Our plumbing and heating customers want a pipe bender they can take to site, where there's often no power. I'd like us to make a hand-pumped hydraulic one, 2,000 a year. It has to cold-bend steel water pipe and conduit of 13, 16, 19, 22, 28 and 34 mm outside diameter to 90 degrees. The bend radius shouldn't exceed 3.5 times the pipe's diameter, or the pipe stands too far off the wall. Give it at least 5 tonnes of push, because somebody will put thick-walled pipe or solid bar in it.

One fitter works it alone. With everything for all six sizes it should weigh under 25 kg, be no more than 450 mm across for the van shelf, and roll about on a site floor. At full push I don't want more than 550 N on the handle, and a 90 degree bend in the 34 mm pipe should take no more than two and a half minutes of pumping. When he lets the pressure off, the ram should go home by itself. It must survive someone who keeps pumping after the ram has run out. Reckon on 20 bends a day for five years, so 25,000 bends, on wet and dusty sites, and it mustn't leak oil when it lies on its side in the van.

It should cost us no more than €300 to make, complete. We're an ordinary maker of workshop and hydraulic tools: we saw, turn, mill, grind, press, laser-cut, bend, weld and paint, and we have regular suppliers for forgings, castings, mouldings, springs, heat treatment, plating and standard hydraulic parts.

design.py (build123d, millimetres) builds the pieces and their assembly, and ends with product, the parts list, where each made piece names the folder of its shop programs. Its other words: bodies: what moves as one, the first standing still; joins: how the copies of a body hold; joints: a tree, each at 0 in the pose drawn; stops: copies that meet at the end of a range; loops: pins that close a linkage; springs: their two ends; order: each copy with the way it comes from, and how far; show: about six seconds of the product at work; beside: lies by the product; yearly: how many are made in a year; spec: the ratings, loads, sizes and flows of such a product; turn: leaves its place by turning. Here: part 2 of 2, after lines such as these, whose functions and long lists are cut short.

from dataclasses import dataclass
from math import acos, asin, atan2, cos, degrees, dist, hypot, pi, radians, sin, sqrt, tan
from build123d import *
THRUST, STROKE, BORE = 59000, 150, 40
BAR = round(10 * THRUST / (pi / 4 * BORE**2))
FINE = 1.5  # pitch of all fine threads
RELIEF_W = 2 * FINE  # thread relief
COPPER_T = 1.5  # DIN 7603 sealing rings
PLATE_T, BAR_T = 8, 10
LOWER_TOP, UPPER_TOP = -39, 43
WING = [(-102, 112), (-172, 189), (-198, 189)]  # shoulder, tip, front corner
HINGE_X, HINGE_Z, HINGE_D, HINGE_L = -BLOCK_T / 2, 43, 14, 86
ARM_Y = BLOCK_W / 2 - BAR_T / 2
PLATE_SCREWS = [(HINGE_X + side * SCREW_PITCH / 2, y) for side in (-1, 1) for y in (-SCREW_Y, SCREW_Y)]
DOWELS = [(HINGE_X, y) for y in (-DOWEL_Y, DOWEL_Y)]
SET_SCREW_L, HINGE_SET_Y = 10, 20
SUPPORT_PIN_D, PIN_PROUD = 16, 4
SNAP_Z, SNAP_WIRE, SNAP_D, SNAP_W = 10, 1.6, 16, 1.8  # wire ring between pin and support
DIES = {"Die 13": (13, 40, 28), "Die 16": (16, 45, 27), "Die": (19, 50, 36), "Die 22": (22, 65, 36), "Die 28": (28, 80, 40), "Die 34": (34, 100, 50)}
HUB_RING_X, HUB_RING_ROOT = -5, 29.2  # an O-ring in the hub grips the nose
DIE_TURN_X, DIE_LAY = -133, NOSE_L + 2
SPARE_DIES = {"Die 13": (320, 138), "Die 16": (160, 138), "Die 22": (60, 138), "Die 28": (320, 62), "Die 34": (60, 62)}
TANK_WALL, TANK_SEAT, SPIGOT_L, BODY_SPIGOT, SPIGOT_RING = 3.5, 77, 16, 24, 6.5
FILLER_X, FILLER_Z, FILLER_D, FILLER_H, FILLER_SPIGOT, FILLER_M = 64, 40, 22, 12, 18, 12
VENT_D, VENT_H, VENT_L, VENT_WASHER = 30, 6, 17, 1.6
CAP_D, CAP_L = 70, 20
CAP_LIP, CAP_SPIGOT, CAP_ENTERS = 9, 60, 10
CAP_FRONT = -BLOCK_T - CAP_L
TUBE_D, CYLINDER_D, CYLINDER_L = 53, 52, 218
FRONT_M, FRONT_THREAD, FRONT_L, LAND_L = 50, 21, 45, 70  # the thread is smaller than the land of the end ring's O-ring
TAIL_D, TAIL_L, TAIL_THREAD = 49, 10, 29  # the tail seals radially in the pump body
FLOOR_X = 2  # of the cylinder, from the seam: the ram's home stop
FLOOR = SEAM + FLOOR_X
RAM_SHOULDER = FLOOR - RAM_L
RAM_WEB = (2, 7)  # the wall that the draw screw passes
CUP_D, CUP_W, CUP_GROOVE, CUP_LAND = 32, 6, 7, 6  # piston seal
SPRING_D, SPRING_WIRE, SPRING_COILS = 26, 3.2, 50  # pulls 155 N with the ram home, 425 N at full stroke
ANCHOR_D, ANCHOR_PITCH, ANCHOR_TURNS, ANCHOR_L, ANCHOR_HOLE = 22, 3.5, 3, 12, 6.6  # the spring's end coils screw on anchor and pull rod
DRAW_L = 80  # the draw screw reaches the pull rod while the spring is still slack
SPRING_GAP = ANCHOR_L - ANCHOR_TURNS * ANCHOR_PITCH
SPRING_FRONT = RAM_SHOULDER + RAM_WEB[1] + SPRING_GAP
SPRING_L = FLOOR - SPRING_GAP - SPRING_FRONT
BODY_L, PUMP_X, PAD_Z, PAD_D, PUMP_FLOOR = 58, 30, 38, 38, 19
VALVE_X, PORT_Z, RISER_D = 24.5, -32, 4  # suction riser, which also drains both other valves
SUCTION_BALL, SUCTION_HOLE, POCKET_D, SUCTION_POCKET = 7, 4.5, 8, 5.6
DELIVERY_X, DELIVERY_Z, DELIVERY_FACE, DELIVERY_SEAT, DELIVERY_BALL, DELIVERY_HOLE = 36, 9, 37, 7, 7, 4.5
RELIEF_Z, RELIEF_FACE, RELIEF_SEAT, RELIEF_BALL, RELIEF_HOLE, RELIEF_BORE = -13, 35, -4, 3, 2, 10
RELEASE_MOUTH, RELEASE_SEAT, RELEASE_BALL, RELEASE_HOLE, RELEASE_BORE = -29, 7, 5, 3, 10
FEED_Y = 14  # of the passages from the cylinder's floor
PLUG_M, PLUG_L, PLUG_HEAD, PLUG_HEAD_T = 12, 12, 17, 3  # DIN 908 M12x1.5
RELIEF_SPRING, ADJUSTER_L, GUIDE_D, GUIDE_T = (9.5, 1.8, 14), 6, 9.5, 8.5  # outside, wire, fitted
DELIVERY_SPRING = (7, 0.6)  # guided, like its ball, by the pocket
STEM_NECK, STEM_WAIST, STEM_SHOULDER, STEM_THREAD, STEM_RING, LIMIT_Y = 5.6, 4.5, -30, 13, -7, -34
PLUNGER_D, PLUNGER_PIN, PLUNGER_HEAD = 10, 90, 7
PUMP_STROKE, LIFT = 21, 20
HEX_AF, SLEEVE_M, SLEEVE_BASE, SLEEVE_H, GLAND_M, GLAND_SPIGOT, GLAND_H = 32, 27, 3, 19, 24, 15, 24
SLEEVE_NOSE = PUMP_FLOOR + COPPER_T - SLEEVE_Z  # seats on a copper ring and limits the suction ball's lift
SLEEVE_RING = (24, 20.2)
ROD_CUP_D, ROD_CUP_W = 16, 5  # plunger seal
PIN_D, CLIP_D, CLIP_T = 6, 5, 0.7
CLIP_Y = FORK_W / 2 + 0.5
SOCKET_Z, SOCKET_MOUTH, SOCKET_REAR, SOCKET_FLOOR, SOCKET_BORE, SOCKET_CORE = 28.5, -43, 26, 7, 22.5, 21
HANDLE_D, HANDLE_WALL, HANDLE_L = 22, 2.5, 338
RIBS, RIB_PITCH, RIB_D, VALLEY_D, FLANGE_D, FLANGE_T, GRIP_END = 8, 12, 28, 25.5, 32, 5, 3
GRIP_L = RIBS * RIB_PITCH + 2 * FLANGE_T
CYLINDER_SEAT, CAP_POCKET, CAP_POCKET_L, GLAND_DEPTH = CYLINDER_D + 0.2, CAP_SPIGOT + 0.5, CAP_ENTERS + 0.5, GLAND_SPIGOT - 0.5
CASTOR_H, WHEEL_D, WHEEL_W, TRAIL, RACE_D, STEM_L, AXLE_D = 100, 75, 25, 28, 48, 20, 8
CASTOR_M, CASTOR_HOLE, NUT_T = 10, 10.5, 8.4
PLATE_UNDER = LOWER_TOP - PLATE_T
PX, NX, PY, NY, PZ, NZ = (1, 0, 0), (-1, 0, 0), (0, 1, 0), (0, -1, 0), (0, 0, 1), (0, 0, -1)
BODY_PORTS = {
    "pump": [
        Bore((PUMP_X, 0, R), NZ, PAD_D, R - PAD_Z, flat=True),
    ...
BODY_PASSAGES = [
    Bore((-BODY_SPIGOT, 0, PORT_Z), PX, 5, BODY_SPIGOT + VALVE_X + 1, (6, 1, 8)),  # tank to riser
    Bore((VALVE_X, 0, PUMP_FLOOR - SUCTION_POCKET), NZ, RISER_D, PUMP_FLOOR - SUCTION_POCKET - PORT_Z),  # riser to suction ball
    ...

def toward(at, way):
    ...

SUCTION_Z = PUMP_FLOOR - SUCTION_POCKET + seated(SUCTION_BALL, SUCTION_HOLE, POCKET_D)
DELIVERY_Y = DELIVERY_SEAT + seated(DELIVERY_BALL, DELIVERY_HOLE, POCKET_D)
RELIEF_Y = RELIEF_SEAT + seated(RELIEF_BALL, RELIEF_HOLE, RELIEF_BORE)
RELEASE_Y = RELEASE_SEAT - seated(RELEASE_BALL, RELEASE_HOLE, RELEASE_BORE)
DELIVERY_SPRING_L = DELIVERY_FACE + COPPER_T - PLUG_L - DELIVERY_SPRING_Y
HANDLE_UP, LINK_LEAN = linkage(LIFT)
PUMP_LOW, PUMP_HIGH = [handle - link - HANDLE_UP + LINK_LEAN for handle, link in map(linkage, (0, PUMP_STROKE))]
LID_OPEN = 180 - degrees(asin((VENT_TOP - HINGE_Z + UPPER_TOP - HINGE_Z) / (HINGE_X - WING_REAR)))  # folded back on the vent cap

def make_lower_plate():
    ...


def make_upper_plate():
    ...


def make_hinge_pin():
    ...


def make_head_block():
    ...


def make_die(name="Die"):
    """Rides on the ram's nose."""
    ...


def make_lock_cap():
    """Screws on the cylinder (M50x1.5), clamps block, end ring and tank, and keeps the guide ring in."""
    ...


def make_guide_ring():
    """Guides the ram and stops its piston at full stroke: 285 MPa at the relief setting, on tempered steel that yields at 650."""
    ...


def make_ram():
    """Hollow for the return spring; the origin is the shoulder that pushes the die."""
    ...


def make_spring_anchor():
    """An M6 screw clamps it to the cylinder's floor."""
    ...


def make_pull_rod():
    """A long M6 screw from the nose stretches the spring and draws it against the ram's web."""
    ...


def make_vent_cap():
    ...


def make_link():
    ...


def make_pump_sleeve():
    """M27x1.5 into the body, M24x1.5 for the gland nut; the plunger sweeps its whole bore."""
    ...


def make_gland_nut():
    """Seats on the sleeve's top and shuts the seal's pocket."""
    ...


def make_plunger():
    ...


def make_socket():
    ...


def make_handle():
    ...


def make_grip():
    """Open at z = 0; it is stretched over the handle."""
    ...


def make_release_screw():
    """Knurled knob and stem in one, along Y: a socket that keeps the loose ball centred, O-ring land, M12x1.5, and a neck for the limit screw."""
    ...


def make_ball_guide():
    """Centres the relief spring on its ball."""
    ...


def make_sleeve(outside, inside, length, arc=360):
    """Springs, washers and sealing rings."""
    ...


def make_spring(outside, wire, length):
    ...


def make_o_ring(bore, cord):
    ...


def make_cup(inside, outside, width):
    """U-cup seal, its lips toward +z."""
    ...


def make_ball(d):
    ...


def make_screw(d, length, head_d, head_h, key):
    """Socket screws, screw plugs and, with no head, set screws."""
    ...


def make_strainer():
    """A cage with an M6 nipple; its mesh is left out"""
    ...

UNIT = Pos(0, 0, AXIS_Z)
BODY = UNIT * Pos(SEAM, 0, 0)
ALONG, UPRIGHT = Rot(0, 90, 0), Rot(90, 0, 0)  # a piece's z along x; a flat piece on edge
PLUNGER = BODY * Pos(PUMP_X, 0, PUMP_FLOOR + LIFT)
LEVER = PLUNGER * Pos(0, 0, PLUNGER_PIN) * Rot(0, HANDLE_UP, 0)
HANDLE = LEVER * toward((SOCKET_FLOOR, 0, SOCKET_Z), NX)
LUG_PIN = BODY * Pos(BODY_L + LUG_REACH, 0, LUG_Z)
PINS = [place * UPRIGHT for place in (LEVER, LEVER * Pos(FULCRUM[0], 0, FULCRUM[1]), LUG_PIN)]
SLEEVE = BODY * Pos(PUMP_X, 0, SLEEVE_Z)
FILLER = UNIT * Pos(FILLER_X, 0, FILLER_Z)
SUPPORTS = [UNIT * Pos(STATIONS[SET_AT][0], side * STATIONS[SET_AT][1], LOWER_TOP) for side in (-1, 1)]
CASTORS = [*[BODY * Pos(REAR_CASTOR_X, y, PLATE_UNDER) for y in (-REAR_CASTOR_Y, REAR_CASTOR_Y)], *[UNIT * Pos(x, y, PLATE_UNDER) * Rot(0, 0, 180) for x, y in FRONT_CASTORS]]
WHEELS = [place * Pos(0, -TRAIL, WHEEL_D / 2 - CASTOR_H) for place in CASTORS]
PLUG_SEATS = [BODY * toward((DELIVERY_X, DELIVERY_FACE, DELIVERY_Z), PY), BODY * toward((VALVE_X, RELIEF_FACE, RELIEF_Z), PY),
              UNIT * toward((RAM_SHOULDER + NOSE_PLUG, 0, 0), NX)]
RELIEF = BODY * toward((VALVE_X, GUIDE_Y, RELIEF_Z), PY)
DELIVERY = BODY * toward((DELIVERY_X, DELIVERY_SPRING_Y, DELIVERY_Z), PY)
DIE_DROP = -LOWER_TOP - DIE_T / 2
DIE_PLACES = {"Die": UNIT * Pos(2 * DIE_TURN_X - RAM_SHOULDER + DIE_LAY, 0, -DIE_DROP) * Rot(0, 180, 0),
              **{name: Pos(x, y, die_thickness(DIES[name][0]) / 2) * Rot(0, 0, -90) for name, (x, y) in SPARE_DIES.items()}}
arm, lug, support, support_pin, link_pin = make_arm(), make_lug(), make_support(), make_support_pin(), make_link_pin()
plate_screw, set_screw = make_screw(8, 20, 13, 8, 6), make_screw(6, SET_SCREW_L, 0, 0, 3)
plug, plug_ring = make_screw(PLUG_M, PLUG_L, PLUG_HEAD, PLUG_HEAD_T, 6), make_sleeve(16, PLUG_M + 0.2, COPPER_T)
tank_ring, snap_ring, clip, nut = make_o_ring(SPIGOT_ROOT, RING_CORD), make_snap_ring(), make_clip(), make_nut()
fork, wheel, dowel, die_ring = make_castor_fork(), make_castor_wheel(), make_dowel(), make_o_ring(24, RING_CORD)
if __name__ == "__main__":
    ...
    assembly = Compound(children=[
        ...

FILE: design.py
        FILLER * Pos(0, 0, FILLER_H + VENT_WASHER / 2 - 1) * make_sleeve(FILLER_M + 6, FILLER_M, 2),  # Vent washer-1
        FILLER * Pos(0, 0, FILLER_H + VENT_WASHER) * make_vent_cap(),  # Vent cap-1
        BODY * toward((-BODY_SPIGOT, 0, PORT_Z), NX) * make_strainer(),  # Strainer-1
        UNIT * make_head_block(),  # Head block-1

        UNIT * Pos(CAP_FRONT, 0, 0) * make_lock_cap(),  # Lock cap-1
        UNIT * Pos(CAP_FRONT + CAP_LIP, 0, 0) * make_guide_ring(),  # Guide ring-1
        UNIT * toward((HINGE_X, -FRONT_M / 2 - SET_SCREW_L, 0), NY) * set_screw,  # Set screw-1
        UNIT * toward((HINGE_X + HINGE_D / 2 + SET_SCREW_L, HINGE_SET_Y, HINGE_Z), PX) * set_screw,  # Set screw-2
        UNIT * Pos(RAM_SHOULDER, 0, 0) * make_ram(),  # Ram-1
        UNIT * Pos(FLOOR - CUP_LAND - CUP_GROOVE, 0, 0) * ALONG * make_cup(CUP_D, BORE, CUP_W),  # Ram seal-1
        UNIT * toward((FLOOR, 0, 0), NX) * make_spring_anchor(),  # Spring anchor-1
        UNIT * toward((FLOOR - ANCHOR_L, 0, 0), NX) * make_screw(6, 20, 10, 6, 5),  # Anchor screw-1
        UNIT * Pos(SPRING_FRONT, 0, 0) * ALONG * make_spring(SPRING_D, SPRING_WIRE, SPRING_L),  # Return spring-1
        UNIT * Pos(SPRING_FRONT - SPRING_GAP, 0, 0) * ALONG * make_pull_rod(),  # Pull rod-1
        UNIT * toward((RAM_SHOULDER + RAM_WEB[0], 0, 0), NX) * make_screw(6, DRAW_L, 10, 6, 5),  # Draw screw-1
        *[place * plug_ring for place in PLUG_SEATS],  # Plug ring
        *[place * Pos(0, 0, COPPER_T) * plug for place in PLUG_SEATS],  # Screw plug
        BODY * Pos(VALVE_X, 0, SUCTION_Z) * make_ball(SUCTION_BALL),  # Suction ball-1
        BODY * Pos(DELIVERY_X, DELIVERY_Y, DELIVERY_Z) * make_ball(DELIVERY_BALL),  # Delivery ball-1
        DELIVERY * make_spring(*DELIVERY_SPRING, DELIVERY_SPRING_L),  # Delivery spring-1
        BODY * Pos(VALVE_X, RELIEF_Y, RELIEF_Z) * make_ball(RELIEF_BALL),  # Relief ball-1
        RELIEF * make_ball_guide(),  # Ball guide-1
        RELIEF * Pos(0, 0, GUIDE_T) * make_spring(*RELIEF_SPRING),  # Relief spring-1
        RELIEF * Pos(0, 0, GUIDE_T + RELIEF_SPRING[2] + ADJUSTER_L) * make_screw(PLUG_M, ADJUSTER_L, 0, 0, 6),  # Relief adjuster-1

        BODY * Pos(VALVE_X, 0, 0) * make_release_screw(),  # Release screw-1
        BODY * Pos(VALVE_X, RELEASE_Y, 0) * make_ball(RELEASE_BALL),  # Release ball-1
        BODY * toward((VALVE_X, STEM_RING, 0), PY) * make_o_ring(7.5, 1.5),  # Stem O-ring-1
        BODY * toward((BODY_L, LIMIT_Y, 0), PX) * make_screw(5, 30, 8.5, 5, 4),  # Limit screw-1
        BODY * Pos(PUMP_X, 0, PUMP_FLOOR) * make_sleeve(*SLEEVE_RING, COPPER_T),  # Sleeve ring-1
        SLEEVE * make_pump_sleeve(),  # Pump sleeve-1
        SLEEVE * toward((0, 0, SLEEVE_H + GLAND_SPIGOT), NZ) * make_cup(PLUNGER_D, ROD_CUP_D, ROD_CUP_W),  # Plunger seal-1
        SLEEVE * Pos(0, 0, SLEEVE_H + 0.5) * make_gland_nut(),  # Gland nut-1
        PLUNGER * make_plunger(),  # Plunger-1
        LEVER * make_socket(),  # Socket-1
        LUG_PIN * Rot(0, LINK_LEAN, 0) * Pos(0, BAR_T / 2, 0) * UPRIGHT * make_link(),  # Link-1
        *[place * link_pin for place in PINS],  # Link pin
        *[place * Pos(0, 0, side * (CLIP_Y + 0.4) - CLIP_T / 2) * clip for place in PINS for side in (-1, 1)],  # E-clip
        HANDLE * make_handle(),  # Handle-1
        HANDLE * Pos(0, 0, HANDLE_L + GRIP_END - GRIP_L) * make_grip(),  # Grip-1
        UNIT * Pos(0, 0, PLATE_UNDER) * make_lower_plate(),  # Lower plate-1
        *[UNIT * toward((x, y, PLATE_UNDER), NZ) * plate_screw for x, y in PLATE_SCREWS],  # Plate screw
        *[UNIT * Pos(x, y, PLATE_UNDER) * dowel for x, y in DOWELS],  # Dowel
        UNIT * Pos(0, 0, UPPER_TOP - PLATE_T) * make_upper_plate(),  # Upper plate-1
        *[UNIT * Pos(HINGE_X, y + BAR_T / 2, HINGE_Z) * UPRIGHT * arm for y in (-ARM_Y, ARM_Y)],  # Arm
        UNIT * toward((HINGE_X, -HINGE_L / 2, HINGE_Z), PY) * make_hinge_pin(),  # Hinge pin-1
        *[place * support for place in SUPPORTS],  # Support
        *[place * support_pin for place in SUPPORTS],  # Support pin
        *[place * Pos(0, 0, SNAP_Z) * snap_ring for place in SUPPORTS],  # Snap ring
        DIE_PLACES["Die"] * make_die("Die"),  # Die-1
        DIE_PLACES["Die 13"] * make_die("Die 13"),  # Die 13-1
        DIE_PLACES["Die 16"] * make_die("Die 16"),  # Die 16-1
        DIE_PLACES["Die 22"] * make_die("Die 22"),  # Die 22-1
        DIE_PLACES["Die 28"] * make_die("Die 28"),  # Die 28-1
        DIE_PLACES["Die 34"] * make_die("Die 34"),  # Die 34-1
        *[place * Pos(HUB_RING_X, 0, 0) * ALONG * die_ring for place in DIE_PLACES.values()],  # Die O-ring
        *[place * fork for place in CASTORS],  # Castor fork
        *[place * wheel for place in WHEELS],  # Castor wheel
        *[place * Pos(0, 0, PLATE_T) * nut for place in CASTORS],  # Castor nut
    ])


def at(place, *offset):
    return list((place * Pos(*offset)).position) if offset else list(place.position)

def thread(male, d, pitch, start, end, axis):
    return {"male": male, "d": d, "pitch": pitch, "from": [start * a for a in axis], "to": [end * a for a in axis]}


def made(name, material, finish, **more):
    return {name: {"folder": name.lower().replace(" ", "_"), "material": material, "finish": finish, **more}}


def bought(name, what, **more):
    return {name: {"bought": what, **more}}


def copies(name, count):
    return [f"{name}-{k + 1}" for k in range(count)]


def joint(name, kind, on, moves, point, axis, **more):
    return {"name": name, "type": kind, "on": on, "moves": moves, "at": point, "axis": axis, **more}


def put(names, way=None, travel=40):
    return [{"put": [name], **({"from": way, "travel": travel} if way else {})} for name in names]


def group(name, *steps):
    return {"group": name, "steps": steps}


def castor(k):
    return {"put": [f"Castor fork-{k}", f"Castor wheel-{k}"], "from": NZ, "travel": 25}


S235, S355, S690, C45, CRMO, FREE = "mild steel S235", "structural steel S355", "structural steel S690", "steel C45", "alloy steel 42CrMo4", "free-cutting steel 11SMnPb30"
YELLOW, BLACK, BLACKENED = "#f0c818 paint", "#1e1c1c paint", "blackened steel"
SEAL = {"material": "rubber NBR", "finish": "black rubber"}
COPPER = {"material": "copper", "finish": "copper"}
CASTOR = "swivel castor 75 mm with side brake, M10x20 stem"
SPRING_THREAD = thread(True, ANCHOR_D, ANCHOR_PITCH, 0, ANCHOR_L, PZ)
IN_TANK, IN_PUMP, IN_CYLINDER = at(BODY, -5, 0, PORT_Z), at(BODY, PUMP_X, 0, PUMP_FLOOR + 8), at(BODY, 10, FEED_Y, DELIVERY_Z)
PUMP = [{"move": move, "seconds": 0.35} for k in range(1, 5) for move in (
    {"pump": PUMP_LOW, "ram": STROKE * k / 4, "suction": 0, "delivery": 2}, {"pump": 0, "suction": 2, "delivery": 0})]

product = {
    "name": "Hydraulic pipe bender, 6 t",
    "yearly": 2000,
    "pieces": {
        **made("Lower plate", S690, YELLOW), **made("Upper plate", S690, YELLOW), **made("Arm", S355, YELLOW),
        **made("Hinge pin", CRMO, BLACKENED), **made("Head block", C45, BLACKENED),
        **made("Support", CRMO, BLACKENED), **made("Support pin", CRMO, BLACKENED),
        **{name: made(name, "cast steel", BLACKENED)[name] for name in DIES},
        **made("Lock cap", C45, BLACKENED, threads=[thread(False, FRONT_M, FINE, CAP_LIP + RELIEF_W, CAP_L + CAP_ENTERS, PX)]),
        **made("Guide ring", CRMO, "dark grey steel"),
        **made("Cylinder", S355, "steel", threads=[thread(True, FRONT_M, FINE, 0, FRONT_THREAD, PX),
                                                  thread(True, CYLINDER_D, FINE, CYLINDER_L - TAIL_THREAD, CYLINDER_L - TAIL_L, PX)]),
        **made("Ram", C45, BLACKENED),
        **made("Spring anchor", FREE, "steel", threads=[SPRING_THREAD]),
        **made("Pull rod", FREE, "steel", threads=[SPRING_THREAD, thread(False, 6, 1, 0, ANCHOR_L, PZ)]),
        **made("Return spring", "spring steel", "steel"), **made("Delivery spring", "spring steel", "steel"), **made("Relief spring", "spring steel", "steel"),
        **made("End ring", S235, BLACK), **made("Tank", S235, BLACK),
        **made("Filler neck", S235, BLACK, threads=[thread(False, FILLER_M, FINE, -2, FILLER_H, PZ)]),
        **made("Vent cap", FREE, BLACKENED, threads=[thread(True, FILLER_M, FINE, -VENT_L, -RELIEF_W, PZ)]),
        **made("Pump body", S355, BLACK, threads=[
            thread(False, CYLINDER_D, FINE, -BODY_SPIGOT, FLOOR_X - TAIL_L - RELIEF_W, PX),
            *[{"male": False, "d": b.tap[0], "pitch": b.tap[1], "from": b.at, "to": list(Vector(b.at) + Vector(b.along) * b.tap[2])}
              for bores in (*BODY_PORTS.values(), BODY_PASSAGES) for b in bores if b.tap]]),
        **made("Lug", S355, BLACK), **made("Castor bar", S355, BLACK), **made("Link", S355, BLACK), **made("Link pin", CRMO, "zinc steel"),
        **made("Pump sleeve", C45, "copper", threads=[thread(True, SLEEVE_M, FINE, SLEEVE_NOSE + 4, -RELIEF_W, PZ),
                                                      thread(True, GLAND_M, FINE, SLEEVE_H + RELIEF_W, SLEEVE_H + GLAND_SPIGOT, PZ)]),
        **made("Gland nut", C45, BLACKENED, threads=[thread(False, GLAND_M, FINE, 0, GLAND_DEPTH - RELIEF_W, PZ)]),
        **made("Plunger", CRMO, "steel"), **made("Socket", "cast steel", BLACK), **made("Handle", S355, YELLOW),
        **made("Grip", "TPE", "#3c4042 plastic"),
        **made("Release screw", FREE, BLACKENED, threads=[thread(True, PLUG_M, FINE, STEM_SHOULDER, STEM_SHOULDER + STEM_THREAD, PY)]),
        **made("Ball guide", FREE, "steel"),
        **bought("Cylinder O-ring", "ORING 49x2.5"), **bought("Tank O-ring", "ORING 73x2.5"), **bought("End ring O-ring", "ORING 52x2.5"),
        **bought("Back-up ring", "split PTFE back-up ring 49x53x1.4", material="PTFE", finish="white plastic", flexible=True), **bought("Die O-ring", "ORING 24x2.5"),
        **bought("Stem O-ring", "ORING 7.5x1.5"), **bought("Vent washer", "NBR sealing washer 12x18x2", **SEAL),
        **bought("Ram seal", "polyurethane U-cup seal 32x40x6 with anti-extrusion ring, 500 bar", material="TPU", finish="blue plastic"),
        **bought("Plunger seal", "polyurethane U-cup seal 10x16x5 with anti-extrusion ring, 500 bar", material="TPU", finish="blue plastic"),
        **bought("Plug ring", "DIN 7603 copper sealing ring 12x16x1.5", **COPPER), **bought("Sleeve ring", "DIN 7603 copper sealing ring 20x24x1.5", **COPPER),
        **bought("Screw plug", "DIN 908 screw plug M12x1.5", material="steel", finish=BLACKENED, threads=[thread(True, PLUG_M, FINE, 0, -PLUG_L, PZ)]),
        **bought("Relief adjuster", "socket lock screw M12x1.5x6 with locking patch", material="steel", finish=BLACKENED, threads=[thread(True, PLUG_M, FINE, 0, -ADJUSTER_L, PZ)]),
        **bought("Strainer", "suction strainer M6, 200 mesh", material="brass", finish="brass", threads=[thread(True, 6, 1, 0, -6, PZ)]),
        **bought("Suction ball", "BALL 7"), **bought("Delivery ball", "BALL 7"), **bought("Release ball", "BALL 5"), **bought("Relief ball", "BALL 3"),
        **bought("Plate screw", "ISO4762 M8x20", finish=BLACKENED), **bought("Dowel", "ISO 8734 hardened dowel pin 10 m6 x 18", material="steel", finish="steel"),
        **bought("Anchor screw", "ISO4762 M6x20"),
        **bought("Draw screw", "DIN 912 socket screw M6x80, threaded to the head", material="steel", finish=BLACKENED, threads=[thread(True, 6, 1, 0, -DRAW_L, PZ)]),
        **bought("Limit screw", "ISO4762 M5x30", finish=BLACKENED), **bought("Set screw", "ISO4026 M6x10", finish=BLACKENED),
        **bought("E-clip", "DIN6799 5"), **bought("Snap ring", "DIN 7993 B round wire snap ring 16", material="spring steel", finish=BLACKENED, flexible=True),
        **bought("Castor fork", CASTOR, material="steel", finish="zinc steel", threads=[thread(True, CASTOR_M, 1.5, 0, STEM_L, PZ)]),
        **bought("Castor wheel", CASTOR, material="PA6", finish="#241c1c plastic"),
        **bought("Castor nut", "ISO4032 M10")},
    "bodies": {
        "frame": ["Pump body-1"],
        "ram": ["Ram-1", "Ram seal-1", "Pull rod-1", "Draw screw-1", "Plug ring-3", "Screw plug-3"],
        "die": ["Die-1", "Die O-ring-1"],
        "plunger": ["Plunger-1"],
        "lever": ["Socket-1", "Link pin-1", "Link pin-2", *copies("E-clip", 4)],
        "handle": ["Handle-1", "Grip-1"],
        "link": ["Link-1"],
        "upper plate": ["Upper plate-1", *copies("Arm", 2)],
        **{f"support {k}": [f"Support-{k}", f"Support pin-{k}", f"Snap ring-{k}"] for k in (1, 2)},
        "release": ["Release screw-1", "Stem O-ring-1"],
        "release ball": ["Release ball-1"],
        "vent": ["Vent cap-1"],
        "suction": ["Suction ball-1"],
        "delivery": ["Delivery ball-1"],
        "relief": ["Relief ball-1", "Ball guide-1"],
        **{f"wheel {k}": [f"Castor wheel-{k}"] for k in (1, 2, 3, 4)}},
    "joins": [
        *[[lug, "Pump body-1", "weld"] for lug in copies("Lug", 2)],  # MAG fillets
        ["Castor bar-1", "Pump body-1", "weld"],
        *[[arm, "Upper plate-1", "weld"] for arm in copies("Arm", 2)],
        ["Filler neck-1", "Tank-1", "weld"],
        *[[dowel, "Head block-1", "press"] for dowel in copies("Dowel", 2)],
        *[[f"Die O-ring-{k}", f"{name}-1", "snap"] for k, name in enumerate(DIE_PLACES, 1)],
        ["Grip-1", "Handle-1", "press"], ["Back-up ring-1", "Pump body-1", "snap"],
        *[[f"Snap ring-{k}", f"Support-{k}", "snap"] for k in (1, 2)]],
    "joints": [
        joint("ram", "slide", "frame", "ram", at(UNIT), NX, range=[0, STROKE], holds_by="load"),
        joint("die", "turn-slide", "ram", "die", at(UNIT, DIE_TURN_X, 0, -DIE_DROP / 2), PX, about=PY, range={"slide": [0, DIE_LAY], "turn": [0, 180]},
              comes_out=True, loose=True, holds_by="hand", after={"open": 90, "die.turn": 180}),
        joint("plunger", "slide", "frame", "plunger", at(PLUNGER), PZ),
        joint("link", "hinge", "frame", "link", at(LUG_PIN), PY),
        joint("pump", "hinge", "link", "lever", at(PINS[1]), PY, range=[PUMP_LOW, PUMP_HIGH], holds_by="posed"),  # let go, the handle sinks
        joint("handle", "slide", "lever", "handle", at(HANDLE), list(HANDLE.z_axis.direction), range=[0, SOCKET_FLOOR - SOCKET_MOUTH], comes_out=True),
        joint("open", "hinge", "frame", "upper plate", at(UNIT, HINGE_X, 0, HINGE_Z), PY, range=[0, LID_OPEN], holds_by="hand"),
        *[joint(f"support {k}", "turn-slide", "frame", f"support {k}", at(place), PZ, range={"slide": [0, PLATE_T + PIN_PROUD], "turn": [-180, 180]},
                comes_out=True, holds_by="hand", after={"open": 90})
          for k, place in enumerate(SUPPORTS, 1)],  # they swivel, and lift out to stand in other holes
        joint("release", "screw", "frame", "release", at(BODY, VALVE_X, 0, 0), NY, pitch=FINE, range=[0, 360]),
        joint("release ball", "slide", "frame", "release ball", at(BODY, VALVE_X, RELEASE_Y, 0), NY, range=[0, FINE], holds_by="load", after={"release": 360}),
        joint("vent", "screw", "frame", "vent", at(FILLER), PZ, pitch=FINE, range=[0, 360 * VENT_L / FINE], comes_out=True),
        joint("suction", "slide", "frame", "suction", at(BODY, VALVE_X, 0, SUCTION_Z), PZ, range=[0, 2], holds_by="load"),
        joint("delivery", "slide", "frame", "delivery", at(DELIVERY), PY, range=[0, 4], holds_by="load"),
        joint("relief", "slide", "frame", "relief", at(RELIEF), PY, range=[0, 1.4], holds_by="load"),
        *[joint(f"wheel {k}", "hinge", "frame", f"wheel {k}", at(place), PX) for k, place in enumerate(WHEELS, 1)]],  # castors also swivel and brake
    "loops": [{"between": ["lever", "plunger"], "at": at(LEVER), "axis": PY}],
    "stops": [
        {"joint": "ram", "at": 0, "between": ["Ram-1", "Pump body-1"]},
        {"joint": "ram", "at": STROKE, "between": ["Ram-1", "Guide ring-1"]},
        {"joint": "die.slide", "at": DIE_LAY, "between": ["Die-1", "Ram-1"]},
        {"joint": "pump", "at": PUMP_HIGH, "between": ["Socket-1", "Link-1"]},
        {"joint": "pump", "at": PUMP_LOW, "between": ["Plunger-1", "Pump body-1"]},
        {"joint": "handle", "at": 0, "between": ["Handle-1", "Socket-1"]},
        {"joint": "open", "at": 0, "between": ["Upper plate-1", "Support-1"]},
        {"joint": "open", "at": LID_OPEN, "between": ["Upper plate-1", "Vent cap-1"]},
        *[{"joint": f"support {k}.slide", "at": 0, "between": [f"Support-{k}", "Lower plate-1"]} for k in (1, 2)],
        {"joint": "release", "at": 0, "between": ["Release screw-1", "Release ball-1"]},
        {"joint": "release ball", "at": 0, "between": ["Release ball-1", "Pump body-1"]},
        {"joint": "release", "at": 360, "between": ["Release screw-1", "Limit screw-1"]}],
    "springs": [
        {"copy": "Return spring-1", "from": ["frame", at(UNIT, FLOOR - SPRING_GAP, 0, 0)], "to": ["ram", at(UNIT, SPRING_FRONT, 0, 0)]},
        {"copy": "Delivery spring-1", "from": ["frame", at(DELIVERY, 0, 0, DELIVERY_SPRING_L)], "to": ["delivery", at(DELIVERY)]},
        {"copy": "Relief spring-1", "from": ["frame", at(RELIEF, 0, 0, GUIDE_T + RELIEF_SPRING[2])], "to": ["relief", at(RELIEF, 0, 0, GUIDE_T)]}],
    "order": [
        *put(["Pump body-1"]), *put(copies("Lug", 2), PX), *put(["Castor bar-1"], NZ),
        *put(["Delivery ball-1", "Relief ball-1", "Ball guide-1", "Delivery spring-1", "Relief spring-1", "Relief adjuster-1"], PY, 60),
        *put(["Plug ring-1", "Plug ring-2", "Screw plug-1", "Screw plug-2"], PY),
        group("release screw", *put(["Release screw-1"]), *put(["Stem O-ring-1"], PY)),
        *put(["Release ball-1", "@release screw"], NY, 60), *put(["Limit screw-1"], PX),
        *put(["Back-up ring-1", "Cylinder O-ring-1", "Tank O-ring-1", "Strainer-1", "Spring anchor-1", "Anchor screw-1", "Return spring-1", "Pull rod-1"], NX),
        group("ram", *put(["Ram-1"]), *put(["Ram seal-1"], PX)),
        *put(["@ram", "Draw screw-1", "Plug ring-3", "Screw plug-3", "Cylinder-1"], NX, 260),  # the cylinder is tightened by its flats, with threadlocker
        group("tank", *put(["Tank-1"]), *put(["Filler neck-1"], PZ)),
        group("end ring", *put(["End ring-1"]), *put(["Tank O-ring-2", "End ring O-ring-1"], PX)),
        *put(["@tank", "@end ring", "Head block-1", "Guide ring-1", "Lock cap-1"], NX, 260), *put(["Set screw-1"], NY),
        *put(["Suction ball-1", "Sleeve ring-1", "Pump sleeve-1", "Plunger seal-1", "Gland nut-1", "Plunger-1", "Link-1", "Socket-1"], PZ, 70),
        *put(copies("Link pin", 3), NY),
        *[step for k in range(6) for step in put([f"E-clip-{k + 1}"], list(-PINS[k // 2].x_axis.direction), 12)],
        group("lower plate", *put(["Lower plate-1"]), *[step for k in (3, 4) for step in (castor(k), *put([f"Castor nut-{k}"], PZ))]),
        *put([*copies("Dowel", 2), "@lower plate", *copies("Plate screw", 4)], NZ),
        *[step for k in (1, 2) for step in (castor(k), *put([f"Castor nut-{k}"], PZ))],
        *[group(f"support {k}", *put([f"Support pin-{k}"]), *put([f"Snap ring-{k}"], NZ), *put([f"Support-{k}"], PZ, 90)) for k in (1, 2)],
        *[group(name, *put([f"{name}-1"]), *put([f"Die O-ring-{k}"], list(place.x_axis.direction), 10)) for k, (name, place) in enumerate(DIE_PLACES.items(), 1)],
        *put(["@support 1", "@support 2", *[f"@{name}" for name in DIES]], PZ),
        group("upper plate", *put(["Upper plate-1"]), *put(copies("Arm", 2), PZ)),
        *put(["@upper plate"], PZ), *put(["Hinge pin-1"], NY, 90), *put(["Set screw-2"], PX, 15),
        *put(["Vent washer-1", "Vent cap-1"], PZ),
        *put(["Handle-1", "Grip-1"], list(HANDLE.z_axis.direction), 110)],

    "beside": [*[f"{name}-1" for name in SPARE_DIES], *copies("Die O-ring", len(DIES))[1:]],
    "show": [
        {"move": {"open": 90}, "seconds": 0.7}, {"move": {"die.turn": 180, "vent": 360}, "seconds": 0.3}, {"move": {"die.slide": DIE_LAY}, "seconds": 0.4}, {"move": {"open": 0}, "seconds": 0.7},
        *PUMP,
        {"move": {"release": 360, "release ball": FINE}, "seconds": 0.5}, {"move": {"ram": 0}, "seconds": 1}, {"move": {"release": 0, "release ball": 0}, "seconds": 0.3}],
    "spec": {
        "size": [None, 2 * WING[1][1], None], "grams": 23000,
        "work": [{"drive": "pump", "by": "arm", "out": "plunger", "travel": PUMP_STROKE, "newtons": round(THRUST * (PLUNGER_D / BORE)**2)}],
        "loads": [
            *[{"in": copy, "bar": BAR} for copy in ("Cylinder-1", "Ram-1", "Pump sleeve-1")],
            {"joint": "ram", "newtons": THRUST}],
        "flows": [
            {"of": "oil", "bar": 0, "in": IN_TANK, "out": IN_PUMP, "open": {"suction": 2}, "shut": {"suction": 0}},
            {"of": "oil", "bar": BAR, "in": IN_PUMP, "out": IN_CYLINDER, "open": {"delivery": 4}, "shut": {"delivery": 0}},
            {"of": "oil", "bar": BAR, "in": IN_CYLINDER, "out": IN_TANK, "open": {"release": 360, "release ball": FINE, "ram": 20}, "shut": {"release": 0, "ram": 20}},
            {"of": "oil", "bar": BAR, "in": IN_CYLINDER, "out": IN_TANK, "open": {"relief": 1.4, "ram": 20}, "shut": {"relief": 0, "ram": 20}}]},
}
